**Background**

We build floor-care robots for a large appliance brand, which reopens our price every year. It wants a round robot that sweeps, vacuums and wipes hard floors and thin rugs in one pass, for flats with low furniture. Volume is 60,000 a year.

**Goals**

- Pass under furniture 95 mm off the floor and between chair legs 380 mm apart; turn on the spot beside a wall.
- Cross 20 mm door sills. Never drive off a stair.
- 4,000 Pa fan suction. 14.4 V supply; 2 hours at 18 W on the lowest suction level.
- Travel at 0.25 m/s or more.
- Hold at least 0.4 l of dirt and 0.15 l of water. Wet the floor only while wiping: no drips when parked or carried.
- Sense furniture at a push of 4 N or less.
- The owner empties dirt, fills water and clears hair from the brushes without tools.

**Constraints**

- Works cost at most 52 euro, with assembly and test.
- Mass at most 3.5 kg, dry, because owners carry it between floors.
- Owners pick it up by any edge. An open cover survives 5 N at its edge, pulled past its end.
- 600 running hours in household dust, hair and damp, at 5 to 40 °C.
- Battery pack to IEC 62133-2.
- It charges on the brand's existing dock: 20 V, 0.8 A, through two sprung contacts that touch the underside 72 mm apart, 124 mm ahead of the robot's centre. The robot may park 5 mm off.

## Design

**What the flat allows**

Low furniture and chair legs set the outline: a disc 340 mm across and 83 mm high. The side wall starts 22 mm up, so a 20 mm sill meets wheels and ramps first. With 0.19 kg of water and 0.1 kg of dirt, the 3.15 kg robot weighs 34 N. That is the load when someone lifts it by one edge, and half of it rests on each drive wheel at a sill.

**Finding the way without a turret**

A laser turret maps better, but a 20 mm one on the 82 mm lid stands at 102 mm and jams under the furniture. Sinking it takes the main board's place, and it is a costly bought part in a 52 euro machine. I use a gyroscope, wheel encoders, a bumper and infrared sensors. The robot will clean some strips twice.

**Air above, water below**

The rear decides the height. The tank and its lid fill 6 to 26.5 mm above the floor and the tunnel roof ends at 30.5. Under the fan the intake duct reaches 45.4, the fan and its socket stand from 47.5 to 74, and deck and lid close at 82. The dust bin sits ahead of the fan, between the wheels, and steps over the roller.

One rear cartridge for dirt and water would save a latch, but the owner would carry the dirt to the tap at every refill. So the bin lifts out under a hinged lid and the tank slides out behind.

The bin's section is about 3,020 mm² inside. Times 183 mm that is 0.55 l, and filter, guides and grip leave about 0.45 l. The tank has 12,500 mm² × 16 mm, about 0.19 l after its baffles.

**Keeping the nose down**

Fan, tank and most of the bin lie behind the axle. I estimate the dry centre of mass 13 mm ahead of it, with a 40 × 50 × 35 mm steel block (550 g) placed 90 mm ahead. Without the block it falls about 3 mm behind, and the caster lifts. Moving the axle back 16 mm would cure that for nothing, but the nose would then sweep a 186 mm radius and hit the wall in a turn. The axle stays on the centre, and 550 g of the mass allowance goes into sawn mild steel.

**Wheels for a sill**

A 370 brushed motor (4 W at 5,600 rpm, 6.8 mN m) drives each 65 mm wheel through three spur stages, 57.7:1. At 90% a stage that gives 0.29 N m against the 0.15 N m that I allow for cloth, roller and rug. Two stages would need 7.6:1 each, and at module 0.8 a 12:91 pair has a 73 mm gear, larger than the tyre.

To roll up a 20 mm edge, a wheel carrying 17 N needs 17 × 0.030 = 0.51 N m, and the peak rating is 0.6. At that peak the last gear carries 0.6/0.018 = 33 N on teeth 6.5 mm wide, about 21 MPa at the root. Grip on a sharp edge is less certain than torque: friction alone would have to reach 30/12.5 = 2.4, more than rubber gives, so the tread's blocks must catch it.

Each axle runs in a 686 and a 684 ball bearing. With 17 N on the tyre, whose middle lies 7 mm inboard of the 686, the 6 mm shaft sees 6 MPa. The arm swings 26 degrees on a 4 mm pin, so the wheel drops 25 mm. Its spring, set to pull 10 N at 47.5 mm above the pivot, presses the tyre down with 8.5 N at 56 mm. That is less than the wheel's share of the weight, so on flat floor the arm lies against ribs in its hood. At full drop it presses a switch that tells the controller the robot is lifted.

**Brushes and hair**

The 40 mm roller carries two rows of rubber blades and two of bristles, about 140 mm wide. Its 8 W motor gives 0.055 N m through 6.9:1, or 0.045 after losses. That only equals the working load I assume, so thick rugs will slow it. The load on thin ones has to be measured, and a larger motor fitted if it is more. The unit pivots 46 mm ahead of the roller and floats up 5.6 mm. The guard snaps off and the roller tilts out of its square drive by hand. The caster pulls out too.

A two-armed side brush sweeps 9 mm past the side and nose. It gives 0.073 N m after losses against 0.04 needed. A screw through its hub would send the owner for a screwdriver at every tangle. So a split pin on the hub snaps in behind a step in the shaft's bore. Its two fingers bend by 0.25 mm with 3.8 N each, and at 45 degree barbs with a friction of 0.3 they let go at 2 × 3.8 × 1.86 = 14 N, by hand.

**A gasket that lets go**

A vertical bin wall would drag along its gasket at every emptying. I lean the wall, filter and duct mouth by 5 degrees. The 3 mm foam is squeezed by 0.95 mm, so it is free after 0.95/sin 5° = 11 mm of lift. A silicone bellows joins the floating brush unit to the bin, and a rubber flap shuts the inlet when the fan stops.

**Water only when it is pumped**

Wicks under a vented tank cost least, but they drip while parked. A water pump in the robot needs a wet joint to the tank. I pump air into a closed tank instead, and water leaves through four duckbill valves that open at 2 kPa, ten times the water's own head of 0.2 kPa. A fifth valve shuts the air inlet when the tank is out. It also locks the air in: without a bleed the tank would stay near 2 kPa when the pump stops. Warming by 6 °C would add 101 × 6/293 = 2.1 kPa, and carrying it on its side up to 173 mm of water, 1.7 kPa, so it would drip.

So a water-repellent membrane under the tank's lid lets out 2 ml of air a minute at 2 kPa, through a 1.5 mm hole. On its side a full tank has the most water above a valve, but hardly any air to let go. The worst is a tank about 60% full: its 76 ml of air hold 76 × 2/101 = 1.5 ml too much, and 95 mm of water leave 2 - 0.9 = 1.1 kPa free. It is down to that after 1.5/2 × ln(2/1.1) = 0.45 minutes. Tipped within half a minute, it can still drip. The pump has to push 4 ml a minute against two valves in a row, 4 kPa: that is 0.3 mW from a 1 W pump. But the bleed takes as much air as the water does, so a fifth more bleed costs a fifth of the water. A test must settle the membrane's grade.

**Feeling furniture and stairs**

The bumper moves 4 mm on two slotted tabs. Two sprung arms return it: 1.5 N × 17/28 = 0.9 N each. Their flags stand in light barriers, so a corner hit shows its side. Ribs inside the bumper hook under the shell's ledge and carry the robot when it is lifted there. Four infrared sensors near the rim watch for stairs.

**Sixty thousand a year**

At this volume nearly every shape is injection moulded, with 0.7 degrees of draft on most walls and 3 degrees where mould halves shut on each other. The chassis is one PC-ABS piece that holds tunnel, wells and posts: one dear mould in place of brackets and screws. Gear cases are PBT-GF30, for stiff, steady gear centres. Acetal and nylon gears alternate.

The price decides the drives. Wheels and brushes get brushed motors, and only the fan, at 20,000 rpm for 600 hours, is brushless. Wheels and side brush share motor pinion, first gear and second gear, so three moulds serve nine gears in each robot. Axles are cold headed, since turning 120,000 a year wastes steel and time. Flat gaskets are die cut from foam.

**Pack, dock and leads**

Four 18650 cells give 14.4 × 2.6 = 37.4 Wh, or 2.08 hours at 18 W. The pack is bought complete with its protection board, so its maker certifies it. Two 14 mm wide pads meet the dock's contacts with 7 mm each way for parking error. A switch underneath cuts the battery. Most leads run from sockets along the main board's edges, with slack for wheel arms, roller and bumper. The fan's and pump's leads pass beside the bin.

**Building it and opening it again**

Wheel arms, brush unit and side gearbox are built aside. The chassis takes counterweight, sensors and caster, then brush unit, arms and hoods, side gearbox, duct, fan and pump, then the bumper and the main board. Six screws from below close the top, and battery, side brush and tank follow. The battery has its own door, but a board or fan repair means taking off the top.

**Against the brief**

- Furniture and chair legs: met, 83 mm high and 349 mm across the bristle tips.
- Turning on the spot: met, with the axle on the centre.
- Sill: the skirt clears it by 2 mm; climbing to be tested, and the 1.6 mm tread deepened if it slips.
- Stairs: to be tested. No sensor looks behind, so it may back only over floor it has just crossed.
- Suction: missed on paper. The fan is rated 4,000 Pa, but its 52 mm impeller at 20,000 rpm can't pass 1.2 × 54.5² = 3,560 Pa. It must turn faster; losses to the floor to be tested.
- Running time: 2.08 hours at 14.4 V and 18 W with a new pack. Ageing will use up that 4%, so it is missed within the 600 hours unless the pack gets cells larger than 2.6 Ah.
- Speed: met, 0.30 m/s.
- Dirt and water: met, 0.45 l and 0.19 l.
- No drips: missed if the robot is tipped on its side within half a minute of wiping. It needs a valve that opens a larger membrane when the pump stops. Later, 1.7 kPa stands against valves that open at 2, which is close; to be tested. Parked, the water's 0.2 kPa and 0.13 kPa from warming by 6 °C in half an hour stand against the same 2; to be tested.
- Bumper push: 1.8 N from the springs at rest, rising over the travel; the total with friction to be tested.
- Emptying and filling without tools: met. Clearing hair: met, the roller tilts out and the side brush pulls off with 14 N. Whether the side brush stays on at a rug's edge is to be tested.
- Mass: met, 3.15 kg estimated.
- Lifting by an edge: the bumper's ribs see about 12 MPa; the whole path to be tested.
- Open cover: to be tested. I estimate at most 33 MPa in the lid and 8 MPa in the hinge necks, but each hinge also pries at the front panel's edge with 565/12.6 = 45 N; the stress there has still to be calculated.
- Life and climate: to be tested.
- Pack standard: to be shown by the supplier's certificate.
- Dock: the pads match its 72 and 124 mm, with 7 mm for 5 mm of parking error. But a full robot rests only 34 × 4/121 = 1.1 N on its caster, so the brand must say how hard the contacts push up.
- Cost: not costed. Leaving out the turret, the brushed motors, the shared gears and the one-piece chassis serve it, but a priced parts list has to show the 52 euro.

The weakest point is balance. With tank and bin full I estimate the centre of mass only 4 mm ahead of the axle, so a hard start can lift the caster. The controller has to limit the start, to a value yet to be worked out from the centre's height.

design.py (build123d, millimetres) builds the pieces and their assembly, and ends with product, the parts list, where each made piece names the folder of its shop programs. Its other words: bodies: what moves as one, the first standing still; joins: how the copies of a body hold; joints: a tree, each at 0 in the pose drawn; stops: copies that meet at the end of a range; couples: gears, screws, belts and cables; followers: pushed along until they touch; rolls: how it runs on the floor; springs: their two ends; cables: drawn only; order: each copy with the way it comes from, and how far; show: about six seconds of the product at work; along: threaded on before the wire is fixed; limbs: a latch, tab or flap that bends as part of its piece; yearly: how many are made in a year; spec: the ratings, loads, sizes and flows of such a product; drives: what moves each axis; tools: tool points with their payload. Part 1 of 5:

FILE: design.py
"""Round robot vacuum and mop, 340 x 83. +y is forward, +x the robot's right, the floor is z = 0."""

import math
from functools import cache, partial

from build123d import *


# Moulding
WALL = 2.5  # large mouldings
THIN = 2  # small mouldings and covers
DRAFT, PILOT_DRAFT = 0.7, 0.6
SHUT_OFF = 3  # lean of latches, jambs and steps, where the mould's halves meet
WALL_R, THIN_R, RIB_R = 1.2, 1, 0.6  # inside corners of large and small mouldings, and the roots of ribs and posts
PLAY = 0.2  # running play of moulded pieces
GATE_ROOM = 0.6  # for the scar of a gate
SMALL_PILOT, SMALL_HOLE, SMALL_BOSS = 1.75, 2.5, 5  # for thread-forming screws 2.2
HOOK_POST_D = 4.4  # what a spring's hook goes round
LARGE_PILOT, LARGE_HOLE, LARGE_BOSS = 2.3, 3.3, 6.5  # for thread-forming screws 2.9
BOARD_T = 1.6

# Skin
RADIUS, HEIGHT = 170, 83
TOP_Z = 82  # lid and front panel
PLATE_Z = TOP_Z - THIN
DECK_Z, DECK_UNDER = 79.6, 77.2  # deck under the lid
SHOULDER_Z, SHOULDER_R = 80.5, 4.5  # rounded edge of shell and bumper
SIDE_LEAN = 0.7  # the side wall stands in by this much at the shoulder
SKIRT_Z = 22  # lower edge of the side wall, clear of a 20 mm sill
LID_R, SEAM_Y, SEAM_GAP = 156, 58, 0.5
RIM_R, RIM_Z, GROOVE_W = 160, 81.2, 1
LEDGE_R, LEDGE_Z = 162.2, 77.9  # the bumper's flange slides over this ledge
NOTCH_Y, NOTCH_ANGLE = -5, 45  # where the shell's side wall ends at the rim
DISC_R, DISC_Y = 41, 84
BUTTON_W, BUTTON_L, BUTTON_Y = 21, 37, 92
BUTTON_TRAVEL, BUTTON_FLOAT, BUTTON_FLANGE_T, BUTTON_ROOM = 0.3, 0.3, 1.1, 0.7  # the switch's stroke; play above and below the flange
LIFT_W, LIFT_L = 31, 8  # finger lift at the lid's rear edge
VENT_W, VENT_PITCH, VENT_COUNT, VENT_Z = 2.5, 4.5, 11, (49.5, 65.5)

# Lid hinge and fixings of the top
HINGE_X, HINGE_Y, HINGE_Z, HINGE_W, HINGE_PIN_D = 76, 70, 75, 22, 5
NECK_R, NECK_T, SPOKE_W, TRUNNION_D, TRUNNION_L = 15, 4.5, 4.5, 4, 4
FOOT_Y, KEY_Y = 36, 42
LID_OPEN = 102.8
CUP_Z, CUP_PLAY = 73.5, 0.5  # the panel's bosses lie far apart, and get this much more room
PANEL_SCREWS = [(s * x, y) for s in (1, -1) for x, y in ((HINGE_X - 16.5, 62.5), (HINGE_X + 16.5, 62.5), (125, 72), (58, 134))]
DISC_SCREWS = [(31, DISC_Y), (-31, DISC_Y)]
BUTTON_BOARD, BUTTON_BOARD_Z = (42, 36), 70
BUTTON_BOARD_SCREWS = [(16, 0), (-16, 0)]
STEM_D, LIGHT_PIPE_Y, TACT_H = 3.5, -10, 5
TOWERS = [(s * x, y) for s in (1, -1) for x, y in ((90, 122), (143, -50), (119, -98))]
TOWER_Z, TOWER_BORE = 67, 7

# Bumper
BUMPER_IN, BUMPER_END_Y, BUMPER_END_ANGLE = 164, 6, 26
BUMPER_WALL, BUMPER_TRAVEL, BUMPER_YAW = 2.3, 4, 0.8
STRIP_IN, STRIP_TOP = 165, SKIRT_Z + THIN
EAR_R, EAR_ANGLES, EAR_Z = 160, (25, 47, 80), 31  # screws between strip and bumper
TAB_X, TAB_Y, TAB_W, TAB_POST_D = 68, 128, 13, 5.5
WINDOW_W, WINDOW_H, WINDOW_Z, WINDOW_LAP = 180, 14, 57, 2.5
IR_BOARD, IR_BOARD_Y, IR_BOARD_SCREW_X, IR_SOCKET_X = (84, 14), 153, 24, 12
IR_PITCH, IR_CELL, FIN_T = 34, 6, 1.4  # obstacle sensors, and the hood's chambers for their lamps and receivers
HOOK_R, HOOK_T, HOOK_XS = 159.5, 1.6, ((-62, 62), (73, 112), (-112, -73), (122, 152), (-152, -122))  # ribs under the shell's ledge
FEELER_PIVOT, FEELER_Z, FEELER_T, FEELER_HUB_H = (48, 126), 42, 2.5, 5  # bumper arms
FEELER_TIP, FEELER_TIP_D, FEELER_TAIL, FEELER_POST_D = (28, 16), 4, 17, 5.5
PUSH_PAD_X, PUSH_PAD_T = (72, 84), 1.5  # what the arms' tips bear on, square to the travel
FLAG_X, OPTO_EAR, FEELER_SWING = 16, 8, 14
FEELER_ANCHOR_Y, FEELER_ANCHOR_Z, FEELER_SPRING_D, FEELER_SPRING_WIRE = 146.5, 46.2, 5.5, 0.5

# Chassis
FLOOR_Z = 10
FLOOR_TOP = FLOOR_Z + WALL
DISH_R, FLANGE_R, FLANGE_Z, FRONT_R, APRON_R = 146, 160, 19, 161.5, 165.5
KNUCKLE_R, UPRIGHT_R, ROOT_R = 5, 1.5, 0.9  # inside the dish's bends, between its walls, and at their feet
CHIN_XS, CHIN_Y, CHIN_Z = (-8, 0, 8), 152.5, 9.8  # runners that lift the nose over a sill, ahead of the caster
SPRUE_AT, SPRUE_D = (0, -57), 6
BRUSH_BAY = (-88.7, 88.7, -31, 40)
PACK, PACK_Y, PACK_Z = (70, 37, 37), 73.5, 14  # four 18650 cells
DOOR = (-38.5, 38.5, 44.5, 101.5)
DOOR_SCREWS = [(s * 28, y) for s in (1, -1) for y in (48.8, 97.5)]
NICHE, NICHE_Z = (-20, 20, 45.5, 55), 40  # behind the pack, for its lead
PACK_PLUG_AT, PACK_PLUG, PACK_PLUG_Z, PACK_PLUG_PITCH = (9, 48.9), (13.5, 5.2), (23, 47), 3.96
MAIN_BOARD, MAIN_BOARD_Y, MAIN_BOARD_Z = (120, 72), 86, 59.5
MAIN_BOARD_SCREWS = [(s * x, y) for s in (1, -1) for x, y in ((46, 57), (40, 111))]
SOCKETS = {"battery": (-32, 65), "fan": (-17, 54.5), "pump": (-5, 54.5), "roller": (12, 54.5), "button": (26, 54.5), "bin": (36.5, 54.5),
           "right wheel": (56, 71), "right lift": (56, 83.5), "side brush": (56, 92), "right cliff": (56, 101.5), "right pad": (56, 112),
           "left wheel": (-56, 71), "left lift": (-56, 83.5), "speaker": (-56, 92), "left cliff": (-56, 101.5), "left pad": (-56, 113), "switch": (-49.5, 66),
           "right front cliff": (29.5, 118), "right barrier": (17, 118), "bumper": (0, 118), "left barrier": (-17, 118), "left front cliff": (-29.5, 118)}
SWITCH_LEAD_HOLE, SWITCH_LEAD_PITCH = 1.6, 4.8
PAD_AT, PAD_W, PAD_L, PAD_T, PAD_LEG_W, PAD_LEG_H = (36, 124), 14, 16, 0.5, 5, 7.5
CLIFFS = [(148, 16), (151, 56)]  # radius, and angle from straight ahead
CLIFF_WELL, CLIFF_Z, CLIFF_DEPTH, CLIFF_T, CLIFF_SCREW_X = (14.8, 10.8), 25.5, 7.4, 1.2, 12
CLIFF_DIVIDER, CLIFF_EYE_X, CLIFF_WEDGE = 1.4, 4, 18  # the wedges bend both beams 10 degrees inward, to cross on the floor
SWITCH_AT, SWITCH_CUTOUT, SWITCH_WELL, SWITCH_Z = (-101, 87), (19.2, 13), (26, 20), 15.5
SPEAKER_AT, SPEAKER_D, SPEAKER_H, GRILLE_D, GRILLE_PITCH = (-65, 90), 28, 5, 3.8, 5
WEIGHT, WEIGHT_Z, WEIGHT_HOLE_Y = (40, 50, 35), 19.5, 20  # keeps the caster down against fan and full tank
WEIGHT_THREAD, WEIGHT_TAPPED, WEIGHT_PILOT, WEIGHT_DRILLED = 3, 9, 2.5, 12
WEIGHT_BOSS, WEIGHT_WELL, CRADLE_Z = 11, 6.6, 40
RIM_WALL_Z, BULKHEAD_Z, BULKHEAD_X, BULKHEAD_YS = 74, 54, 107, (-50.5, -84.5, 57.5)

# Caster
CASTER_Y, CASTER_TRAIL, CASTER_D, CASTER_W = 128, 7, 22, 14
CASTER_WELL_R, CASTER_WELL_Z = 23.5, 31
CASTER_ROOF = CASTER_WELL_Z + WALL
FORK_R, FORK_Z, FORK_ROOF, FORK_TOP, SKID_R, SKID_Z = 22, 10.4, 23.6, 29, 12, 5
CASTER_STEM_D, BUSH_D, BUSH_TOP, BUSH_SCREW_Y = 4, 8, 39, 11
STEM_GROOVE_D, STEM_GROOVE_Z, STEM_TOP = 3.2, (46, 47.8), 50.5
FINGER_W, FINGER_T, FINGER_BITE, FINGER_SWING = 3.4, 1.1, 0.3, 2.5  # the caster pulls out of the bush's two fingers with about 15 N

# Gears: module, pinion teeth, wheel teeth
STAGE_1, STAGE_2, WHEEL_STAGE, SIDE_STAGE = (0.5, 12, 48), (0.6, 13, 50), (0.8, 12, 45), (0.8, 12, 38)
ROLLER_STAGE_1, ROLLER_STAGE_2 = (0.6, 16, 48), (0.8, 14, 32)
SHIFT, BACKLASH, PRESSURE_ANGLE = 0.3, 0.08, 20  # backlash in modules, off each gear
GEAR_PIN_D, GEAR_PIN_L, GEAR_PLAY = 2, 16, 0.15  # ISO 2338
CASE_H = 15  # from the motor's face to the cover
LAYER_1, LAYER_2 = (2.6, 9.1), (9.7, 14.2)
FIRST_WHEEL, PINION_Z = (4, 8), (3.2, 8.4)
END_FLOAT = 0.3
MOTOR_SCREW_HOLE, MOTOR_ROOM = 2.8, 12
MOULDED_PRESS, REAMED_PRESS = 0.04, 0.02  # of a pinion on its shaft
PIN_Z = 0.3

# Wheel modules
WHEEL_D, WHEEL_W, TRACK, RIM_D = 65, 16, 238, 57
TREADS, TREAD_DEPTH, TREAD_W = 20, 1.6, 4
AXLE_Z = WHEEL_D / 2
ARM_X = (TRACK + WHEEL_W) / 2 + 1
ARM_TRAIN_ANGLES = (0, 60, 5)  # from the axle to the second gear, the first gear and the motor
PIVOT_Y, PIVOT_Z, PIVOT_D, PIVOT_L, DROP = 56, 24, 4, 65, 26
PIVOT_X, PIVOT_BOSS_D, PIVOT_BOSS_XS = 86, 8.6, (88.5, 148.3)
BUMP_STOP_YS, BUMP_STOP_X = (10, 18), 136  # ribs in the hood, which take the wheel's load past the pivot
ARM_SCREWS = [(-19.5, 12), (10, 25.5), (40, -13.5)]
POST_Y, POST_Z, POST_T, POST_FROM = 59.5, 74.5, 4, 2
EYE_Y, EYE_Z, EYE_R, EYE_HOLE = 55.5, 71.5, 1.9, 1.4
WELL = (109.5, 148, -35, 63)
WELL_CORNER, MOTOR_BAY_X, MOTOR_BAY_Y, HOOD_Z = 7, 91, 22, 66.5
ANCHOR_TOP = 74.6
HOOD_SCREWS = [(103.5, -20), (115, -41), (134, -41), (116, 69)]
WHEEL_SPRING_D, WHEEL_SPRING_WIRE, WHEEL_ANCHOR_Y = 6, 0.7, -24
LIFT_SWITCH_X, LIFT_SWITCH_H, LIFT_SWITCH_PINS, LIFT_SWITCH_PRESSED = 142, 5.8, 6.5, 6.1
AXLE_HEAD_AF, AXLE_HEAD, AXLE_D, AXLE_HEX_AF, AXLE_HEX, AXLE_TAIL_D, AXLE_END = 8, (-16, -12), 6, 5, (2.3, 10.2), 4, 19
AXLE_LEAD = 0.6
INNER_BEARING, INNER_BEARING_Z = (6, 13, 5), -4.5  # 686
OUTER_BEARING, OUTER_BEARING_Z = (4, 9, 4), 13  # 684
CLIP_GROOVE_D, CLIP_T = 3.2, 0.6  # DIN 6799
CLIP_Z = OUTER_BEARING_Z + OUTER_BEARING[2] + END_FLOAT
WHEEL_MOTOR = (24.4, 30.8, 2, 6.4, 17)  # 370: can, length, shaft, boss, screws apart

# Brush unit
ROLLER_D, ROLLER_X, CORE_L, CORE_D, CORE_BORE = 40, -10, 142, 18.5, 13.4
ROLLER_BITE, ROLLER_TURN = 1, 45  # how far the floor bends blades and bristles; it stands between two rows
ROLLER_Z = ROLLER_D / 2 - ROLLER_BITE
BLADE_T, BLADE_H, BLADE_L, BLADE_SKEW = 2, 12, 70, 5
BLADE_ROOT = ROLLER_D / 2 - BLADE_H
GROOVE_DEPTH, GROOVE_WALL, GLUE_GAP = 4, 1.2, 0.1
CORE_GATE = (8.1, 135)  # radius and angle on the driven end
CAP_D, CAP_PLUG, PEG_AF, PEG_L, PEG_TIP, PEG_CORNER, ROLLER_TILT = 28, 8, 6, 7, 3, 0.8, 12
ROLLER_PIN_D, ROLLER_BUSH, FELT_T = 3, (3, 6, 3), 1
CHAMBER_R, CHAMBER_Z, CHAMBER_X = 21, 4, (-87.7, 70)
FLOAT_Y, FLOAT, SADDLE_X = 46, 7, (61.5, 69.7)
SPOUT, SPOUT_Z = (-39, 21, -19.5, -6.5), 44.5
BELLOWS_T, BELLOWS_FOLD, BELLOWS_RIM, BELLOWS_PRESS, SLEEVE_Z = 1, 4, 2.5, 0.45, 42
REST_X, REST_Y = 50, -35
LATCH_X, LATCH_W, LATCH_Z, LATCH_T, BARB, BARB_RAMP = (-64, 40), 10, 15, 1.2, 0.6, 40
ROLLER_TRAIN_ANGLE, ROLLER_CASE_H = 35, 13.5
ROLLER_CASE_SCREWS = [(-24.3, -12), (24.3, -12), (-8, 23)]
ROLLER_COVER_SCREWS = [(-8.5, 14.5), (14.5, 29.5), (33, 4)]
ROLLER_BEARING = (10, 19, 5)  # 6800
ROLLER_LAYER_1, ROLLER_LAYER_2 = (2.5, 7.7), (8.2, 12.2)
ROLLER_MOTOR = (27.7, 37.8, 2.3, 10, 16)  # 385
BLOCK_W, SCRAPER_Y, GUARD_SLOT = 12, -15.5, 29
NOSE_Y, NOSE_ANGLE = (24.5, 39), 30  # the guard's ramp, which rises into the floor

# Side brush
SIDE_AT, SIDE_Z = (95, 95), 35  # its axis, and the motor's face
SIDE_TRAIN_ANGLES = (165, 145, 260)
SIDE_COVER_SCREWS = [(20, 0), (-17, 24.5), (-27, -13)]
SIDE_EARS = [(5, 22), (-15, -21), (-39, 35.5)]
SIDE_SHAFT_D, SIDE_SQUARE, SIDE_HUB_D, SIDE_HUB_Z = 7, 5, 18, (2.5, 9)
SIDE_STEP_Z, SIDE_BORE_D, SIDE_THROAT_D, SIDE_PIN_D, SIDE_BARB = 10.6, 3.9, 3.1, 2.9, 0.35  # the hub's split pin snaps in behind a step in the shaft's bore
SIDE_SEAT_Z, SIDE_BRUSH_ANGLE, TUFTS = 6, 135, 2
TUFT_D, TUFT_ROOT, TUFT_Z, TUFT_SLOPE, SIDE_REACH, SIDE_ARM = 2.5, 12, 6.4, 6, 84, 21  # the tips pass the robot's side and nose by 9
SIDE_MOTOR = (32, 19.5, 2, 6.4, 17)  # 500

# Bin and air path
BIN, BIN_TOP, BIN_CORNER = (-94, 94, -80.3, 12), 74.6, 6  # holds 0.45 l
BIN_STEP_Y, BIN_NECK_Z, BIN_NECK_Y, BIN_STEP_Z = -37, 29, -29, 58  # its front steps over the brush unit
SEAT_LEAN = 5  # of its rear wall, the filter and the duct's mouth: the gasket is free after 11 mm of lift
BAY_GAP, BAY_FRONT_Z, BIN_LIFT = 0.9, 56, 70
COVER_Z, COVER_SEAL_T, COVER_RIB_H, GRIP_X, GRIP_Y = 76, 2, 8, 28, -44
BIN_LATCH_Y, BIN_LATCH_W, BIN_LATCH_T, BIN_LATCH_END, BIN_LATCH_SWING = -22, 16, 1.6, 50, (-4.5, 2.6)  # out to free the cover, in to free the bin
BIN_LUG_X, BIN_BARB, BIN_LATCH_X, CHANNEL_X, DETENT = 96.3, 1, 97.1, 99.3, 0.6
SILL_H, SILL_W, FLAP_T, FLAP_LAND, FLAP_PEG_D, FLAP_OPEN = 1, 1.5, 0.6, 6, 2, 50
MAGNET, MAGNET_AT, BIN_SENSOR_AT, BIN_SENSOR_Z = (8, 3), (84, -62), (100.6, -62), 17
FILTER_W, FILTER_Z, FILTER_T, MESH_T, FILTER_TAB = 112, (31, 73), 10, 2, (6, 3)
SEAL_T, SEAL_W, SEAL_GAP = 4, 5, 2.8  # foam on the filter's frame
MOUTH_W, MOUTH_Z, MOUTH_Y, PLENUM_Y, MOUTH_RIM = 105, 69, -78.5, -88.5, 3.2
GASKET_T, GASKET_W, FAN_GASKET_T = 3, 3, 3  # all seals are soft open-cell polyurethane, 6 kPa at a third squeezed
DUCT_Z = 43.4
FAN_AT, FAN_Z, FAN_H, FAN_INLET_D = (-27, -127), 47.5, 20, 30
FAN_EAR_R, FAN_EAR_ANGLES = 39.5, (20, 130, 212)
OUTLET_W, OUTLET_Y, VOLUTE_R, IMPELLER_D = 18, -159, 36, 52

# Water
TUNNEL_X, TUNNEL_Y, TUNNEL_Z = 105, -81, 28
TUNNEL_TOP = TUNNEL_Z + WALL
TANK_X, TANK_Y, TANK_Z, TANK_TOP, TANK_STOP_Y = 100, -82, 6, 24.5, -81.6
RAIL_Y, RAIL_X, RAIL_T, RAIL_RAMP = (-124, -90), 100.6, 3, (6, 2.5)
TANK_LID_X, TANK_LID_LEAD = 104.3, (3.5, 10)  # its front corners are cut off
KEEL_W, KEEL_H, KEEL_Y, FUNNEL_W, FUNNEL_Y = 3, 1.2, (-139, -85), 14, (-156, -146)  # the rib that keeps the tank straight, and its channel's mouth
FINGER_ROOM_X, FINGER_ROOM_Y, FINGER_LIP_H = 34, -148, 6
TANK_LATCH_W, TANK_LATCH_ROOT, TANK_CATCH_Y, TAB_STOP_Y = 18, -140, -161.5, -164.3
FILL_AT, FILL_D, AIR_AT = (-72, -110), 12, (56, -130)
BLEED_AT, BLEED_D, MEMBRANE = (25, -110), 1.5, (8, 0.3)  # lets the tank's pressure go when the pump stops
DRIPS, NOZZLE_D = [(x, -100) for x in (-75, -25, 25, 75)], 5.8
VALVE_D, VALVE_L, VALVE_FLANGE = 3, 4.3, (4.5, 0.8)  # duckbills
MOP_R, MOP_X, MOP_Y, MOP_Z = 166, 125, -66, 3.8
CLOTH_T, TAPE_T = 4, 0.8  # the floor presses the cloth's pile together by 1
MOP_NOSE_X, MOP_NOSE_FOOT, MOP_NOSE_TIP = 115, (-63, 1.2), (-49, 9.2)  # a ramp ahead of the cloth
MOP_CLIP_Y, MOP_CLIP_Z, MOP_CLIP_W = -105, 17.5, 11
PUMP_AT, PUMP_D, PUMP_L, PUMP_EAR_X, PUMP_Z = (80, -106), 21, 40, 14, 35.5


# Places that follow from the sizes

def polar(r, angle, about=(0, 0)):
    return about[0] + r * math.cos(math.radians(angle)), about[1] + r * math.sin(math.radians(angle))


def tan(angle):
    return math.tan(math.radians(angle))


def both(points):
    return [(s * x, y) for s in (1, -1) for x, y in points]


def centres(stage):
    return stage[0] * (stage[1] + stage[2]) / 2


def train(stages, angles):
    """The axes of a gear train, from the output back to the motor."""
    axes = [(0, 0)]
    for stage, angle in zip(stages, angles):
        axes.append(polar(centres(stage), angle, axes[-1]))
    return axes


def phases(stages, angles, first=0):
    """How each gear of a train is turned so that its teeth stand in the gaps of the one before."""
    turns = [first]
    for (_, pinion, wheel), angle in zip(stages, angles):
        turns.append(angle + 180 - (180 - (angle - turns[-1]) * wheel) / pinion)
    return turns


ARM_STAGES, SIDE_STAGES, ROLLER_STAGES = (WHEEL_STAGE, STAGE_2, STAGE_1), (SIDE_STAGE, STAGE_2, STAGE_1), (ROLLER_STAGE_2, ROLLER_STAGE_1)
ARM_AXES, SIDE_AXES, ROLLER_AXES = train(ARM_STAGES, ARM_TRAIN_ANGLES), train(SIDE_STAGES, SIDE_TRAIN_ANGLES), train(ROLLER_STAGES, [ROLLER_TRAIN_ANGLE] * 2)
ARM_PIVOT = (PIVOT_Y, PIVOT_Z - AXLE_Z)
BUMPER_EARS = both([polar(EAR_R, 90 - a) for a in EAR_ANGLES])
FAN_EARS = [polar(FAN_EAR_R, a, FAN_AT) for a in FAN_EAR_ANGLES]
SIDE_POSTS = [(SIDE_AT[0] + x, SIDE_AT[1] - y) for x, y in SIDE_EARS]
WEIGHT_SCREWS = [(SPEAKER_AT[0], SPEAKER_AT[1] + s * WEIGHT_HOLE_Y) for s in (1, -1)]
BIN_SENSOR_SCREW = (BIN_SENSOR_AT[0], BIN_SENSOR_AT[1] + OPTO_EAR)
PUMP_SCREWS = [(PUMP_AT[0] + s * PUMP_EAR_X, PUMP_AT[1]) for s in (1, -1)]
BUSH_SCREWS = [(0, CASTER_Y + s * BUSH_SCREW_Y) for s in (1, -1)]
OPTO_SCREWS = both([(FLAG_X, FEELER_PIVOT[1] - OPTO_EAR)])
SADDLE_SCREWS = both([(sum(SADDLE_X) / 2, FLOAT_Y + 4.5)])
SADDLE_Z = ROLLER_Z + TRUNNION_D / 2 + PLAY / 2
CLIFF_PLACES = [Location((*polar(r, 90 - s * a), 0), (0, 0, 90 - s * (a + 90))) for s in (1, -1) for r, a in CLIFFS]
CLIFF_SCREWS = [tuple((place * Pos(CLIFF_SCREW_X, 0)).position)[:2] for place in CLIFF_PLACES]
SPRING_X = ARM_X + POST_FROM + THIN / 2
HOOD_TOP = HOOD_Z + THIN
LIFT_SWITCH_Y = PIVOT_Y + (POST_Y - PIVOT_Y) * math.cos(math.radians(DROP)) - (POST_Z - PIVOT_Z) * math.sin(math.radians(DROP)) - POST_T / 2 - LIFT_SWITCH_PRESSED
TANK_LID_TOP = TANK_TOP + THIN


def bumper_inside(z):
    return RADIUS - BUMPER_WALL - SIDE_LEAN * (z - STRIP_TOP) / (SHOULDER_Z - SHOULDER_R - STRIP_TOP)


def seat_y(z):
    """The bin's rear face."""
    return BIN[2] + (BIN_TOP - z) * tan(SEAT_LEAN)


def mouth_y(z):
    """The duct's mouth."""
    return MOUTH_Y - (z - TUNNEL_TOP) * tan(SEAT_LEAN)


# Outlines and features that recur

def oblong(x0, x1, y0, y1, r=0):
    with BuildSketch() as outline:
        with Locations(((x0 + x1) / 2, (y0 + y1) / 2)):
            RectangleRounded(abs(x1 - x0), abs(y1 - y0), r) if r else Rectangle(abs(x1 - x0), abs(y1 - y0))
    return outline.sketch


def grown(box, by):
    return box[0] - by, box[1] + by, box[2] - by, box[3] + by


def around(at, length, width):
    return at[0] - length / 2, at[0] + length / 2, at[1] - width / 2, at[1] + width / 2


def circles(points, d):
    with BuildSketch() as outline:
        with Locations(*points):
            Circle(d / 2)
    return outline.sketch


def wrap(rounds, by=0):
    """The outline that a band takes round some circles (x, y, radius)."""
    rounds, chain = [(x, y, r + by) for x, y, r in rounds], []
    for k in range(720):
        way = polar(1, k / 2)
        outermost = max(rounds, key=lambda c: c[0] * way[0] + c[1] * way[1] + c[2])
        if outermost not in chain[-1:]:
            chain.append(outermost)
    chain = chain[:-1] if chain[0] == chain[-1] else chain
    pairs = list(zip(chain, chain[1:] + chain[:1]))
    normals = [math.degrees(math.atan2(b[1] - a[1], b[0] - a[0]) - math.acos((a[2] - b[2]) / math.dist(a[:2], b[:2]))) for a, b in pairs]
    with BuildSketch() as outline:
        with BuildLine():
            for (a, b), before, after in zip(pairs, normals[-1:] + normals, normals):
                CenterArc(a[:2], a[2], before, (after - before) % 360)
                Line(polar(a[2], after, a), polar(b[2], after, b))
        make_face()
    return outline.sketch


def drawn(outline, z0, z1, taper=DRAFT, rounds=(0, 0)):
    """An outline extruded from level z0 to level z1, up or down; its sides lean in by taper on the way, and rounds are the radii of its edges at the two levels."""
    solids = [Solid.extrude(face.moved(Pos(0, 0, z0)), (0, 0, z1 - z0)) for face in outline.faces()]
    if taper:
        neutral = Plane((0, 0, z0), z_dir=(0, 0, z1 - z0))
        solids = [s.draft([f for f in s.faces() if abs(f.normal_at().Z) < 0.5], neutral, taper) for s in solids]
    for level, r in zip((z0, z1), rounds):
        if r:
            solids = [s.fillet(r, s.edges().filter_by(at_level(level))) for s in solids]
    return solids


def pad(outline, z0, z1, taper=DRAFT, rounds=(0, 0)):
    add(drawn(outline, z0, z1, taper, rounds))


def pocket(outline, z0, z1, taper=DRAFT, rounds=(0, 0)):
    add(drawn(outline, z0, z1, taper, rounds), mode=Mode.SUBTRACT)


def at_level(z):
    return lambda edge: all(abs((edge @ t).Z - z) < 0.001 for t in (0, 0.5, 1))


def upright(edge):
    return abs((edge % 0.5).Z) > 0.95


def sharp_edges(builder, inside=True):
    """Where two faces of what is built so far meet in a sharp corner, an inside or an outside one."""
    sides = {}
    for face in builder.faces():
        for edge in face.edges():
            sides.setdefault(edge, []).append((face.normal_at(edge @ 0.5), edge % 0.5))
    turn = lambda first, second: first[0].cross(second[0]).dot(first[1]) * (-1 if inside else 1)
    return ShapeList(edge for edge, faces in sides.items() if len(faces) == 2 and turn(*faces) > 0.6)


def rooted(solids, level, r=WALL_R):
    """Adds what stands on a flat wall, or hangs from it, at this level, with a radius round its root."""
    for solid in solids:
        bounds = solid.bounding_box()
        with BuildPart(mode=Mode.PRIVATE) as feature:
            add(solid)
            pad(oblong(*grown((bounds.min.X, bounds.max.X, bounds.min.Y, bounds.max.Y), r + 0.2)), level, level - math.copysign(0.5, bounds.center().Z - level), 0)
            fillet(sharp_edges(feature).filter_by(at_level(level)), r)
        add(feature.part)


def bosses(points, d, root, tip, taper=DRAFT):
    """Round bosses that are d across at their tips."""
    pad(circles(points, d), tip, root, -taper)


def rooted_bosses(points, d, root, tip, r=RIB_R):
    rooted(drawn(circles(points, d), tip, root, -DRAFT), root, r)


def holes(points, d, z0, z1):
    pocket(circles(points, d), z0, z1, 0)


def pilots(points, d, mouth, floor):
    """Cored holes for thread-forming screws."""
    pocket(circles(points, d), mouth, floor, PILOT_DRAFT)


def rod(start, way, d, length, mode=Mode.ADD):
    add(Solid.make_cylinder(d / 2, length, Plane(start, z_dir=way)), mode=mode)


def ring(section, mode=Mode.ADD):
    """Revolves a section of (radius, z) corners about z; a third number rounds the corner."""
    with BuildSketch(Plane.XZ) as profile:
        Polygon(*[p[:2] for p in section], align=None)
        for corner in (p for p in section if len(p) > 2):
            fillet(profile.vertices().sort_by_distance((*corner[:2], 0))[0], corner[2])
    return revolve(profile.sketch, Axis.Z, mode=mode)


def across(corners, x0, x1, mode=Mode.ADD):
    """Extrudes a section of (y, z) corners along x."""
    with BuildSketch(Plane.YZ.offset(x0)) as profile:
        Polygon(*corners, align=None)
    return extrude(profile.sketch, x1 - x0, dir=(1, 0, 0), mode=mode)


def along(corners, y0, y1, mode=Mode.ADD):
    """Extrudes a section of (x, z) corners along y."""
    with BuildSketch(Plane.XZ.offset(-y0)) as profile:
        Polygon(*corners, align=None)
    return extrude(profile.sketch, y1 - y0, dir=(0, 1, 0), mode=mode)


def lead_in(points, d, z, way, size=0.4):
    """Chamfers the mouths of holes at level z that run up (1) or down (-1)."""
    pocket(circles(points, d + 2 * size), z, z + way * (size + 0.1), 45)


def barb_window(plan, root, barb):
    """The steel that reaches through a plate to a barb. It narrows as the latch does; plan(by) is its outline, grown by that much."""
    way = math.copysign(1, barb - root)
    return Solid.make_loft([plan((root - z) * way * tan(SHUT_OFF)).face().outer_wire().moved(Pos(0, 0, z)) for z in (root - way * THIN, barb)], ruled=True)


def ahead_of(y, angle):
    """All that lies in front of two slanted lines that cross the rim at y."""
    inner, outer = (RADIUS - 20, y + 20 * tan(angle)), (RADIUS + 10, y - 10 * tan(angle))
    with BuildSketch() as region:
        Polygon(inner, outer, (outer[0], outer[0]), (-outer[0], outer[0]), (-outer[0], outer[1]), (-inner[0], inner[1]), align=None)
    return region.sketch


def teeth(module, count, shift):
    """Involute spur teeth, the first one on +x."""
    pitch, angle = module * count / 2, math.radians(PRESSURE_ANGLE)
    base, tip, root = pitch * math.cos(angle), pitch + module * (1 + shift), pitch - module * (1.25 - shift)
    involute = lambda a: math.tan(a) - a
    half = lambda r: math.degrees((math.pi / 2 + 2 * shift * math.tan(angle) - BACKLASH) / count + involute(angle) - involute(math.acos(min(base / r, 1))))
    start = max(base, root)
    flank = (start, 0.6 * start + 0.4 * tip, tip)
    edges = []
    for a in (360 * k / count for k in range(count)):
        edges += [Edge.make_three_point_arc(*[polar(r, a + s * half(r)) for r in flank]) for s in (1, -1)]
        edges.append(Edge.make_three_point_arc(polar(tip, a - half(tip)), polar(tip, a), polar(tip, a + half(tip))))
        edges.append(Edge.make_three_point_arc(polar(root, a + half(start)), polar(root, a + 180 / count), polar(root, a + 360 / count - half(start))))
        if start > root:
            edges += [Edge.make_line(polar(root, a + s * half(start)), polar(start, a + s * half(start))) for s in (1, -1)]
    return Face(Wire(edges))


def pinion_teeth(stage):
    return teeth(stage[0], stage[1], SHIFT)


def wheel_teeth(stage):
    return teeth(stage[0], stage[2], -SHIFT)


def gear_room(stage):
    return stage[0] * (stage[2] / 2 + 1) + 0.8


def hexagon(flats):
    with BuildSketch() as outline:
        RegularPolygon(flats / 2, 6, major_radius=False)
    return outline.sketch


def square(side, r=0):
    return oblong(*around((0, 0), side, side), r)


def mirrored(part):
    with BuildPart() as other:
        add(part)
        mirror(about=Plane.YZ, mode=Mode.REPLACE)
    return other.part


# Top shell, lid and controls

BUTTON_FLANGE_Z = HEIGHT - THIN - BUTTON_FLOAT - BUTTON_FLANGE_T


def latch_channel(by=0):
    return oblong(*grown((-CHANNEL_X, CHANNEL_X, *[BIN_LATCH_Y + s * (BIN_LATCH_W / 2 + 4) for s in (-1, 1)]), by), 1 + by)


def bay_room():
    """The bin's bay, which narrows downward as the bin does, and a channel for each of its latches."""
    return [*drawn(oblong(*grown(BIN, BAY_GAP + (DECK_Z - BIN_TOP) * tan(DRAFT)), BIN_CORNER + BAY_GAP), DECK_Z, FLOOR_TOP + 1), *drawn(latch_channel(), BAY_FRONT_Z, DECK_Z, -DRAFT)]


def bay_cuts():
    """Where the bay's walls are cut away: over the brush unit, at the duct's mouth and over the tank's tunnel."""
    cuts = (((-TUNNEL_X, TUNNEL_X, BIN_STEP_Y, SEAM_Y), BAY_FRONT_Z), (around((0, BIN[2]), MOUTH_W + 2 * MOUTH_RIM + 2, 12), MOUTH_Z + MOUTH_RIM + 0.5),
            ((-TUNNEL_X, TUNNEL_X, BIN[2] - 5, BIN[2] + BIN_CORNER + 2), TUNNEL_TOP + 0.5))
    return [solid for plan, top in cuts for solid in drawn(oblong(*plan), top, FLOOR_Z, -SHUT_OFF)]


def under_deck():
    """The room under the deck."""
    return drawn(circles([(0, 0)], 2 * RIM_R + 0.8), DECK_UNDER, SKIRT_Z, -SHUT_OFF)


def tank_opening():
    return drawn(oblong(-TUNNEL_X, TUNNEL_X, -2 * RADIUS, TUNNEL_Y), TUNNEL_Z, SKIRT_Z - 1, -SHUT_OFF)


def vent_slots():
    with BuildSketch(Plane.XZ.offset(RADIUS + 1)) as slots:
        with Locations((0, sum(VENT_Z) / 2)):
            with GridLocations(VENT_PITCH, 0, VENT_COUNT, 1):
                SlotOverall(VENT_Z[1] - VENT_Z[0], VENT_W, rotation=90)
    return slots.sketch


def trunnion_seats():
    return [(s * HINGE_X + t * (HINGE_W / 2 + TRUNNION_L / 2 + PLAY), HINGE_Y) for s in (1, -1) for t in (1, -1)]


def make_top_shell():
    side, recess = RADIUS - SIDE_LEAN, LID_R + 0.4
    with BuildPart() as shell:
        ring([(0, DECK_Z), (recess, DECK_Z), (recess + 0.7, RIM_Z), (recess + 1.1, RIM_Z), (RIM_R, SHOULDER_Z - 0.2), (RIM_R, DECK_Z), (RIM_R + GROOVE_W, DECK_Z),
              (RIM_R + GROOVE_W, SHOULDER_Z), (side - 0.05, SHOULDER_Z, SHOULDER_R), (RADIUS, SKIRT_Z), (0, SKIRT_Z)])
        with BuildPart(mode=Mode.SUBTRACT):  # hollow, with a slanted end wall at each notch
            ring([(0, DECK_UNDER), (side - WALL, DECK_UNDER, THIN), (RADIUS - WALL, SKIRT_Z), (0, SKIRT_Z)])
            pocket(ahead_of(NOTCH_Y - WALL * math.sqrt(2), NOTCH_ANGLE), SKIRT_Z, HEIGHT, -DRAFT)
            add(under_deck())
        with BuildPart(mode=Mode.SUBTRACT):  # room for the bumper
            pad(ahead_of(NOTCH_Y, NOTCH_ANGLE), SKIRT_Z, HEIGHT, -DRAFT)
            holes([(0, 0)], 2 * RIM_R, SKIRT_Z, HEIGHT)
        with BuildPart():  # ledge under the bumper's flange, ending in a lobe at each notch
            ring([(RIM_R - 3.5, DECK_UNDER), (RIM_R - 1.5, LEDGE_Z - THIN), (LEDGE_R, LEDGE_Z - THIN), (LEDGE_R, LEDGE_Z), (RIM_R - 3.5, LEDGE_Z)])
            add(drawn(oblong(-RADIUS, RADIUS, BUMPER_END_Y - 0.5, RADIUS), SKIRT_Z, HEIGHT, 0), mode=Mode.INTERSECT)
            pad(circles(both([(LEDGE_R, BUMPER_END_Y + 1.7)]), 5), LEDGE_Z - THIN, LEDGE_Z, 0)
        add(tank_opening(), mode=Mode.SUBTRACT)
        extrude(vent_slots(), 8, dir=(0, 1, 0), mode=Mode.SUBTRACT)  # exhaust
        with BuildPart():  # walls of the bin's bay, cut away over the brush unit and at the duct
            rooted(drawn(oblong(*grown(BIN, BAY_GAP + WALL), BIN_CORNER + BAY_GAP + WALL), DECK_UNDER, FLOOR_TOP + 1), DECK_UNDER)
            rooted(drawn(latch_channel(THIN), BAY_FRONT_Z, DECK_UNDER, -DRAFT), DECK_UNDER, THIN_R)
            add(bay_cuts(), mode=Mode.SUBTRACT)
        add(bay_room(), mode=Mode.SUBTRACT)
        for x in (50, -50):  # ribs that hold the bin against its gasket
            across([(BIN[3] + out, z) for out, z in ((0, BAY_FRONT_Z), (0.2, BIN_TOP - 3), (BAY_GAP + 0.2, BIN_TOP + 1), (BAY_GAP + 0.2, BAY_FRONT_Z))], x - 0.75, x + 0.75)
        pocket(pill(1.5 + 2 * PLAY).moved(Pos(0, DISC_Y)), BUTTON_FLANGE_Z - BUTTON_ROOM, DECK_Z, 0)
        bosses(TOWERS, LARGE_BOSS, DECK_UNDER, TOWER_Z)
        pilots(TOWERS, LARGE_PILOT, TOWER_Z, DECK_UNDER)
        cups = PANEL_SCREWS + DISC_SCREWS
        bosses(cups, SMALL_BOSS + 2 * THIN + 0.5, DECK_UNDER, CUP_Z - THIN)
        for some, more in ((PANEL_SCREWS, CUP_PLAY), (DISC_SCREWS, 0)):
            pocket(circles(some, SMALL_BOSS + 0.5 + more), CUP_Z, DECK_Z, -DRAFT)
            holes(some, SMALL_HOLE + more, CUP_Z - THIN, CUP_Z)
        board_posts = [(x, BUTTON_Y + y) for x, y in BUTTON_BOARD_SCREWS]
        bosses(board_posts, SMALL_BOSS, DECK_UNDER, BUTTON_BOARD_Z + BOARD_T)
        pilots(board_posts, SMALL_PILOT, BUTTON_BOARD_Z + BOARD_T, DECK_UNDER + 0.5)
        holes([(0, BUTTON_Y), (0, BUTTON_Y + LIGHT_PIPE_Y)], STEM_D + 2 * PLAY, DECK_UNDER, DECK_Z)
        for seat in trunnion_seats():
            pad(oblong(*around(seat, TRUNNION_L + 2 * THIN, HINGE_PIN_D + 2 * THIN + PLAY)), DECK_UNDER, HINGE_Z - HINGE_PIN_D / 2 - THIN)
        for s in (1, -1):
            length = HINGE_W + 2 * TRUNNION_L + 4 * PLAY
            pocket(oblong(*around((s * HINGE_X, HINGE_Y), length, HINGE_PIN_D + PLAY)), HINGE_Z, DECK_Z, -DRAFT)
            rod((s * HINGE_X - length / 2, HINGE_Y, HINGE_Z), (1, 0, 0), HINGE_PIN_D + PLAY, length, Mode.SUBTRACT)
        add(hinge_slots(), mode=Mode.SUBTRACT)
        for at in both([(LIFT_SWITCH_X, LIFT_SWITCH_Y + 2)]):  # ribs that keep the lift switches on their pegs
            pad(oblong(*around(at, 8, 1.4)), DECK_UNDER, HOOD_TOP + LIFT_SWITCH_H + PLAY, 0)
        pad(circles(both([(60, -135)]), 6), DECK_Z, PLATE_Z, 0)  # the lid rests on these
        pocket(oblong(*around((0, 0.5 - LID_R), LIFT_W - 6, 9), 4), RIM_Z, DECK_Z - 0.6, 40)  # scoop under the finger lift
    return shell.part


def hinge_slots():
    slots = [oblong(s * HINGE_X - HINGE_W / 2 - PLAY, s * HINGE_X + HINGE_W / 2 + PLAY, FOOT_Y - 1.5, HINGE_Y + 6) for s in (1, -1)]
    return [solid for slot in slots for solid in drawn(slot, HINGE_Z - HINGE_PIN_D / 2 - THIN, DECK_Z, -SHUT_OFF)]


def top_plate():
    ring([(0, PLATE_Z), (LID_R, PLATE_Z), (LID_R, TOP_Z, 0.6), (0, TOP_Z)])


def make_lid():
    rise = HEIGHT - TOP_Z
    arch, slope = (LIFT_W / 2) ** 2 / (2 * rise), rise / LIFT_L
    arch_z, front, relief = HEIGHT - arch * math.hypot(1, slope), SEAM_Y - SEAM_GAP / 2, 1
    with BuildPart() as lid:
        top_plate()
        with BuildPart():  # finger lift
            rod((0, -LID_R - 40, arch_z + 40 * slope), (0, 1, -slope), 2 * arch, 80)
            ring([(0, PLATE_Z + 1), (LID_R - 0.6, PLATE_Z + 1), (LID_R - 0.6, HEIGHT + 1), (0, HEIGHT + 1)], Mode.INTERSECT)
        rod((0, -LID_R - 40, arch_z - THIN + 40 * slope), (0, 1, -slope), 2 * arch, 80, Mode.SUBTRACT)
        across([(front - relief, PLATE_Z), (RADIUS, PLATE_Z), (RADIUS, HEIGHT), (front, HEIGHT), (front, TOP_Z - 0.6)], -RADIUS, RADIUS, Mode.SUBTRACT)
        holes([(0, DISC_Y)], 2 * DISC_R + SEAM_GAP + 0.3, PLATE_Z, HEIGHT)
        pocket(circles([(0, DISC_Y)], 2 * (DISC_R + relief) + SEAM_GAP + 0.3), PLATE_Z, TOP_Z - 0.4, 35)  # swings clear of the disc
        for s in (1, -1):  # keys for the hinges
            pad(oblong(*around((s * HINGE_X, KEY_Y), HINGE_W - 1, 1.2)), PLATE_Z, PLATE_Z - 1, 0)
    return lid.part


def make_lid_hinge():
    """Gooseneck; x is forward, y up, and the trunnions lie along z"""
    under = PLATE_Z - HINGE_Z
    with BuildPart() as hinge:
        with BuildSketch(mode=Mode.PRIVATE) as outline:
            Circle(NECK_R + NECK_T)
            Circle(NECK_R, mode=Mode.SUBTRACT)
            add(oblong(-30, SPOKE_W / 2, -30, 0), mode=Mode.INTERSECT)
            add(oblong(-NECK_R - NECK_T, -NECK_R, 0, under))
            add(oblong(FOOT_Y - HINGE_Y, -NECK_R, under - WALL, under))
            Polygon((FOOT_Y - HINGE_Y, under - WALL), (-NECK_R - NECK_T, 0), (-NECK_R - NECK_T, under - WALL), align=None)
            add(oblong(-SPOKE_W / 2, SPOKE_W / 2, -NECK_R - 1, 0))
            Circle(HINGE_PIN_D / 2 + 0.5)
            add(oblong(*around((KEY_Y - HINGE_Y, under), 1.4, 2.2)), mode=Mode.SUBTRACT)
        for s in (1, -1):
            pad(outline.sketch, 0, s * HINGE_W / 2)
            bosses([(0, 0)], HINGE_PIN_D - 0.15, 0, s * (HINGE_W / 2 + TRUNNION_L))
    return hinge.part


def make_front_panel():
    with BuildPart() as panel:
        top_plate()
        pocket(oblong(-RADIUS, RADIUS, -RADIUS, SEAM_Y + SEAM_GAP / 2), PLATE_Z, HEIGHT, 0)
        holes([(0, DISC_Y)], 2 * DISC_R + SEAM_GAP, PLATE_Z, HEIGHT)
        bosses(PANEL_SCREWS, SMALL_BOSS, PLATE_Z, CUP_Z)
        pilots(PANEL_SCREWS, SMALL_PILOT, CUP_Z, PLATE_Z)
        for seat in trunnion_seats():  # ribs that cap the trunnions
            pad(oblong(*around(seat, 1.2, HINGE_PIN_D - PLAY)), PLATE_Z, HINGE_Z + HINGE_PIN_D / 2 + PLAY / 2, 0)
    return panel.part


def pill(by=0):
    with BuildSketch() as outline:
        with Locations((0, BUTTON_Y - DISC_Y)):
            SlotOverall(BUTTON_L + 2 * by, BUTTON_W + 2 * by, rotation=90)
    return outline.sketch


def make_control_disc():
    under, screws = HEIGHT - THIN, [(x, y - DISC_Y) for x, y in DISC_SCREWS]
    with BuildPart() as disc:
        ring([(0, under), (DISC_R - THIN, under), (DISC_R - THIN, DECK_Z), (DISC_R, DECK_Z), (DISC_R, TOP_Z), (DISC_R - 1, HEIGHT, 1), (0, HEIGHT)])
        pocket(pill(PLAY), under, HEIGHT, 0)
        bosses(screws, SMALL_BOSS, under, CUP_Z)
        pilots(screws, SMALL_PILOT, CUP_Z, under)
    return disc.part


def make_button():
    under, middle = HEIGHT - THIN, BUTTON_Y - DISC_Y
    with BuildPart() as button:
        pad(pill(), BUTTON_FLANGE_Z, HEIGHT, 0)
        chamfer(button.faces().sort_by(Axis.Z)[-1].edges(), 0.5)
        pad(pill(1.5), BUTTON_FLANGE_Z, BUTTON_FLANGE_Z + BUTTON_FLANGE_T, 0)  # flange, trapped under the disc
        pocket(pill(-THIN), BUTTON_FLANGE_Z, under, 0)
        bosses([(0, middle), (0, middle + LIGHT_PIPE_Y)], STEM_D, under, BUTTON_BOARD_Z + BOARD_T + TACT_H)  # stem and light pipe
    return button.part


# Bumper

def window_outline(by=0):
    with BuildSketch(Plane.XZ) as outline:
        with Locations((0, WINDOW_Z)):
            SlotOverall(WINDOW_W + 2 * by, WINDOW_H + 2 * by)
    return outline.sketch


def bumper_ear(at, reach):
    return wrap([(*at, SMALL_BOSS / 2 + 0.5), (at[0] * reach / EAR_R, at[1] * reach / EAR_R, SMALL_BOSS / 2 + 0.5)])


def make_bumper():
    under = SHOULDER_Z - BUMPER_WALL + 0.1
    with BuildPart() as bumper:
        for at in BUMPER_EARS:
            pad(bumper_ear(at, RADIUS), EAR_Z, EAR_Z + THIN, 0)
        holes(BUMPER_EARS, SMALL_HOLE, EAR_Z, EAR_Z + THIN)
        add(drawn(circles([(0, 0)], 2 * RADIUS - BUMPER_WALL), EAR_Z, EAR_Z + THIN, 0), mode=Mode.INTERSECT)
        ring([(BUMPER_IN, under + 0.2), (BUMPER_IN, SHOULDER_Z), (RADIUS - SIDE_LEAN - 0.05, SHOULDER_Z, SHOULDER_R), (RADIUS, STRIP_TOP),
              (bumper_inside(STRIP_TOP), STRIP_TOP), (bumper_inside(under), under, 1.5)])
        with BuildPart():  # ribs that bear under the shell's ledge when the robot is lifted by its bumper
            top, root = LEDGE_Z - THIN - PLAY, bumper_inside(LEDGE_Z) + 0.5
            ring([(HOOK_R, top), (root, top), (root, top - HOOK_T), (HOOK_R, top - HOOK_T + 0.3)])
            add(Compound([solid for xs in HOOK_XS for solid in drawn(oblong(*xs, 0, RADIUS), EAR_Z, HEIGHT, 0)]), mode=Mode.INTERSECT)
        with BuildPart():  # pads for the arms
            low = FEELER_Z + (FEELER_T - PUSH_PAD_T) / 2
            for s in (1, -1):
                pad(oblong(s * PUSH_PAD_X[0], s * PUSH_PAD_X[1], FEELER_PIVOT[1] + FEELER_TIP[1] + FEELER_TIP_D / 2, RADIUS), low, low + PUSH_PAD_T, 0)
            add(drawn(circles([(0, 0)], 2 * RADIUS - BUMPER_WALL), EAR_Z, HEIGHT, 0), mode=Mode.INTERSECT)
        add(drawn(ahead_of(BUMPER_END_Y, BUMPER_END_ANGLE), STRIP_TOP, HEIGHT), mode=Mode.INTERSECT)
        extrude(window_outline(), RADIUS + 1, dir=(0, 1, 0), mode=Mode.SUBTRACT)
    return bumper.part


def make_bumper_window():
    """Infrared-passing pane, with two posts for the sensor board"""
    low, high = WINDOW_Z - WINDOW_H, WINDOW_Z + WINDOW_H
    band = lambda a, b: [(bumper_inside(low) + a, low), (bumper_inside(low) + b, low), (bumper_inside(high) + b, high), (bumper_inside(high) + a, high)]
    with BuildPart() as window:
        ring(band(-1.5, 0))
        extrude(window_outline(WINDOW_LAP), RADIUS + 1, dir=(0, 1, 0), mode=Mode.INTERSECT)
        with BuildPart():
            ring(band(0, BUMPER_WALL))
            extrude(window_outline(-0.15), RADIUS + 1, dir=(0, 1, 0), mode=Mode.INTERSECT)
        with BuildPart(mode=Mode.SUBTRACT):
            ring(band(-2, BUMPER_WALL - THIN))
            extrude(window_outline(-THIN), RADIUS + 1, dir=(0, 1, 0), mode=Mode.INTERSECT)
        for x in (IR_BOARD_SCREW_X, -IR_BOARD_SCREW_X):
            length = math.sqrt((bumper_inside(WINDOW_Z) + 1.2) ** 2 - x * x) - IR_BOARD_Y
            add(Solid.make_cone(SMALL_BOSS / 2, SMALL_BOSS / 2 + length * tan(DRAFT), length, Plane((x, IR_BOARD_Y, WINDOW_Z), z_dir=(0, 1, 0))))
            add(Solid.make_cone(SMALL_PILOT / 2 + 0.05, SMALL_PILOT / 2 - 0.1, length - 2.5, Plane((x, IR_BOARD_Y, WINDOW_Z), z_dir=(0, 1, 0))), mode=Mode.SUBTRACT)
    return window.part

def make_sensor_hood():
    """Black chambers from the board to the pane: one for each lamp and receiver. Each dock receiver sees its own side"""
    post = SMALL_BOSS / 2 + PLAY + FIN_T / 2
    fins = [0, IR_CELL, IR_BOARD_SCREW_X - post, IR_BOARD_SCREW_X + post, IR_PITCH, IR_PITCH + IR_CELL]
    rim, pane = bumper_inside(WINDOW_Z + WINDOW_H / 2) - 1.55, bumper_inside(WINDOW_Z + WINDOW_H / 2) + BUMPER_WALL - THIN - 0.05
    depth, inside = RADIUS - IR_BOARD_Y, IR_BOARD[1] / 2 - FIN_T
    with BuildPart() as hood:
        pad(oblong(*around((0, 0), 2 * fins[-1] + FIN_T + 0.2, IR_BOARD[1])), 0, depth, 0.6)
        for s in (1, -1):
            for a, b in zip(fins, fins[1:]):
                pocket(oblong(s * (a + FIN_T / 2), s * (b - FIN_T / 2), -inside, inside), 0, depth, -0.6)
        with BuildPart(mode=Mode.INTERSECT):  # the fins reach into the pane's hollow
            rod((0, -WINDOW_H, -IR_BOARD_Y), (0, 1, 0), 2 * rim, 2 * WINDOW_H)
            rod((0, THIN + PLAY - WINDOW_H / 2, -IR_BOARD_Y), (0, 1, 0), 2 * pane, WINDOW_H - 2 * (THIN + PLAY))
    return hood.part


def make_bumper_strip():
    """Closes the bumper below; its two slotted tabs guide it and limit its travel"""
    inside = bumper_inside(STRIP_TOP) - PLAY
    with BuildPart() as strip:
        ring([(STRIP_IN, SKIRT_Z), (RADIUS, SKIRT_Z, 1.2), (RADIUS, STRIP_TOP), (inside, STRIP_TOP), (inside, STRIP_TOP + 1.5), (inside - 1.3, STRIP_TOP + 1.5),
              (inside - 1.3, STRIP_TOP), (STRIP_IN, STRIP_TOP)])
        add(drawn(ahead_of(BUMPER_END_Y, BUMPER_END_ANGLE), SKIRT_Z, EAR_Z), mode=Mode.INTERSECT)
        with BuildPart():
            for at in BUMPER_EARS:
                pad(bumper_ear(at, RADIUS), SKIRT_Z, STRIP_TOP, 0)
            for s in (1, -1):
                pad(wrap([(s * TAB_X, y, TAB_W / 2) for y in (TAB_Y, RADIUS)]), SKIRT_Z, STRIP_TOP, 0)
                pocket(wrap([(s * TAB_X, y, TAB_POST_D / 2 + 0.15) for y in (TAB_Y + 0.15, TAB_Y + BUMPER_TRAVEL - 0.15)]), SKIRT_Z, STRIP_TOP, 0)
            add(drawn(circles([(0, 0)], 2 * STRIP_IN + 1), SKIRT_Z, STRIP_TOP, 0), mode=Mode.INTERSECT)
        bosses(BUMPER_EARS, SMALL_BOSS, STRIP_TOP, EAR_Z)
        pilots(BUMPER_EARS, SMALL_PILOT, EAR_Z, STRIP_TOP)
    return strip.part


@cache
def make_right_bumper_arm():
    """Its tip pushes the bumper forward; its flag stands in a light barrier"""
    flag = (FLAG_X - FEELER_PIVOT[0], 0)
    with BuildPart() as arm:
        with BuildSketch() as outline:
            add(wrap([(0, 0, 4), (*FEELER_TIP, FEELER_TIP_D / 2)]))
            add(wrap([(0, 0, 4), (0, FEELER_TAIL, 2.5)]))
            add(oblong(flag[0] - 1.5, 0, -2.5, 2.5))
            Circle(FEELER_POST_D / 2 + THIN)
        extrude(amount=FEELER_T)
        bosses([(0, 0)], FEELER_POST_D + 3, FEELER_T, FEELER_HUB_H)
        pad(oblong(*around(flag, 1.5, 3.5)), 0, -5)
        for face, way in ((0, -1), (FEELER_T, 1)):
            pad(circles([FEELER_TIP], FEELER_TIP_D), face, face + way, 0)
        holes([(0, 0)], FEELER_POST_D + PLAY, 0, FEELER_HUB_H)
        holes([(0, FEELER_TAIL)], 1.6, 0, FEELER_T)
    return arm.part


def make_left_bumper_arm():
    return mirrored(make_right_bumper_arm())


# Chassis and what it carries directly

def dish(above=0, *knuckle):
    """The section of the underside, or of a face that far above it, from the axis to the rim; knuckle is the radius of its two bends."""
    ease = 0.29 * above
    return [(0, FLOOR_Z + above), (DISH_R - ease, FLOOR_Z + above, *knuckle), (FLANGE_R - ease, FLANGE_Z + above, *knuckle), (RADIUS, FLANGE_Z + above)]


def well_outline(side, by=0):
    """The opening for a wheel and its arm."""
    x0, x1, y0, y1 = WELL
    return wrap([(side * (x0 + THIN), y0 + THIN, THIN), (side * (x0 + THIN), y1 - THIN, THIN), *[(side * (x1 - WELL_CORNER), y, WELL_CORNER) for y in (y0 + WELL_CORNER, y1 - WELL_CORNER)]], by)


def motor_bay_outline(side, by=0):
    return oblong(*grown((*sorted((side * MOTOR_BAY_X, side * (WELL[0] + 10))), MOTOR_BAY_Y, WELL[3]), by), THIN + by)


def hood_outline(side, by=0):
    """Well and motor bay together."""
    with BuildSketch() as outline:
        add(well_outline(side, by))
        add(motor_bay_outline(side, by))
        fillet(outline.vertices().sort_by_distance((side * (WELL[0] - by), MOTOR_BAY_Y - by, 0))[0], WALL_R + WALL - by)
    return outline.sketch


def hood_ear(at, r, side=1):
    root = min(max(at[0], WELL[0] - 1), WELL[1] + 1), min(max(at[1], WELL[2] - 1), WELL[3] + 1)
    return wrap([(side * x, y, r) for x, y in (at, root)])


def pivot_seat(side):
    """Half in the chassis and half in the hood; its closed ends trap the pin."""
    return Solid.make_cylinder((PIVOT_D + PLAY) / 2, PIVOT_L + 2 * PLAY, Plane((side * (PIVOT_X - PLAY), PIVOT_Y, PIVOT_Z), z_dir=(side, 0, 0)))


def pivot_bosses(side):
    return circles([(side * x, PIVOT_Y) for x in PIVOT_BOSS_XS], PIVOT_BOSS_D)


def well_rooms():
    return [solid for s in (1, -1) for solid in drawn(well_outline(s), PIVOT_Z, FLOOR_Z - 1, -DRAFT)]


def tunnel_room():
    return drawn(oblong(-TUNNEL_X, TUNNEL_X, -RADIUS - 5, TUNNEL_Y, 1.5), TUNNEL_Z, FLOOR_Z - 1, -SEAT_LEAN, rounds=(WALL_R, 0))


def rail_windows():
    """The steel that reaches through the tunnel's roof to the rails, and forms a ramp at each one's mouth."""
    wall = TUNNEL_X + (TUNNEL_Z - TANK_TOP + RAIL_RAMP[1]) * tan(SEAT_LEAN) + 0.05
    with BuildPart() as steel:
        for s in (1, -1):
            pad(oblong(s * RAIL_X, s * wall, *RAIL_Y), TANK_TOP, TUNNEL_TOP, -SHUT_OFF)
            across([(RAIL_Y[0], TANK_TOP - RAIL_RAMP[1]), (RAIL_Y[0] + RAIL_RAMP[0], TANK_TOP), (RAIL_Y[0], TANK_TOP)], s * RAIL_X, s * wall)
    return steel.solids()


def cliff_outline(by=0):
    return oblong(*grown(around((0, 0), *CLIFF_WELL), by), 1.5 + by)


def cliff_chamber(side, by=0):
    """The lamp's or the receiver's half of a well."""
    return oblong(*grown((*sorted((side * CLIFF_DIVIDER / 2, side * CLIFF_WELL[0] / 2)), -CLIFF_WELL[1] / 2, CLIFF_WELL[1] / 2), by), 1.5 + by)


def cliff_rooms():
    return [solid.moved(place) for place in CLIFF_PLACES for s in (1, -1) for solid in drawn(cliff_chamber(s), CLIFF_Z, FLOOR_Z - 1, -DRAFT)]


def switch_outline(size, by=0, r=0):
    return oblong(*grown(around(SWITCH_AT, *size[::-1]), by), r)
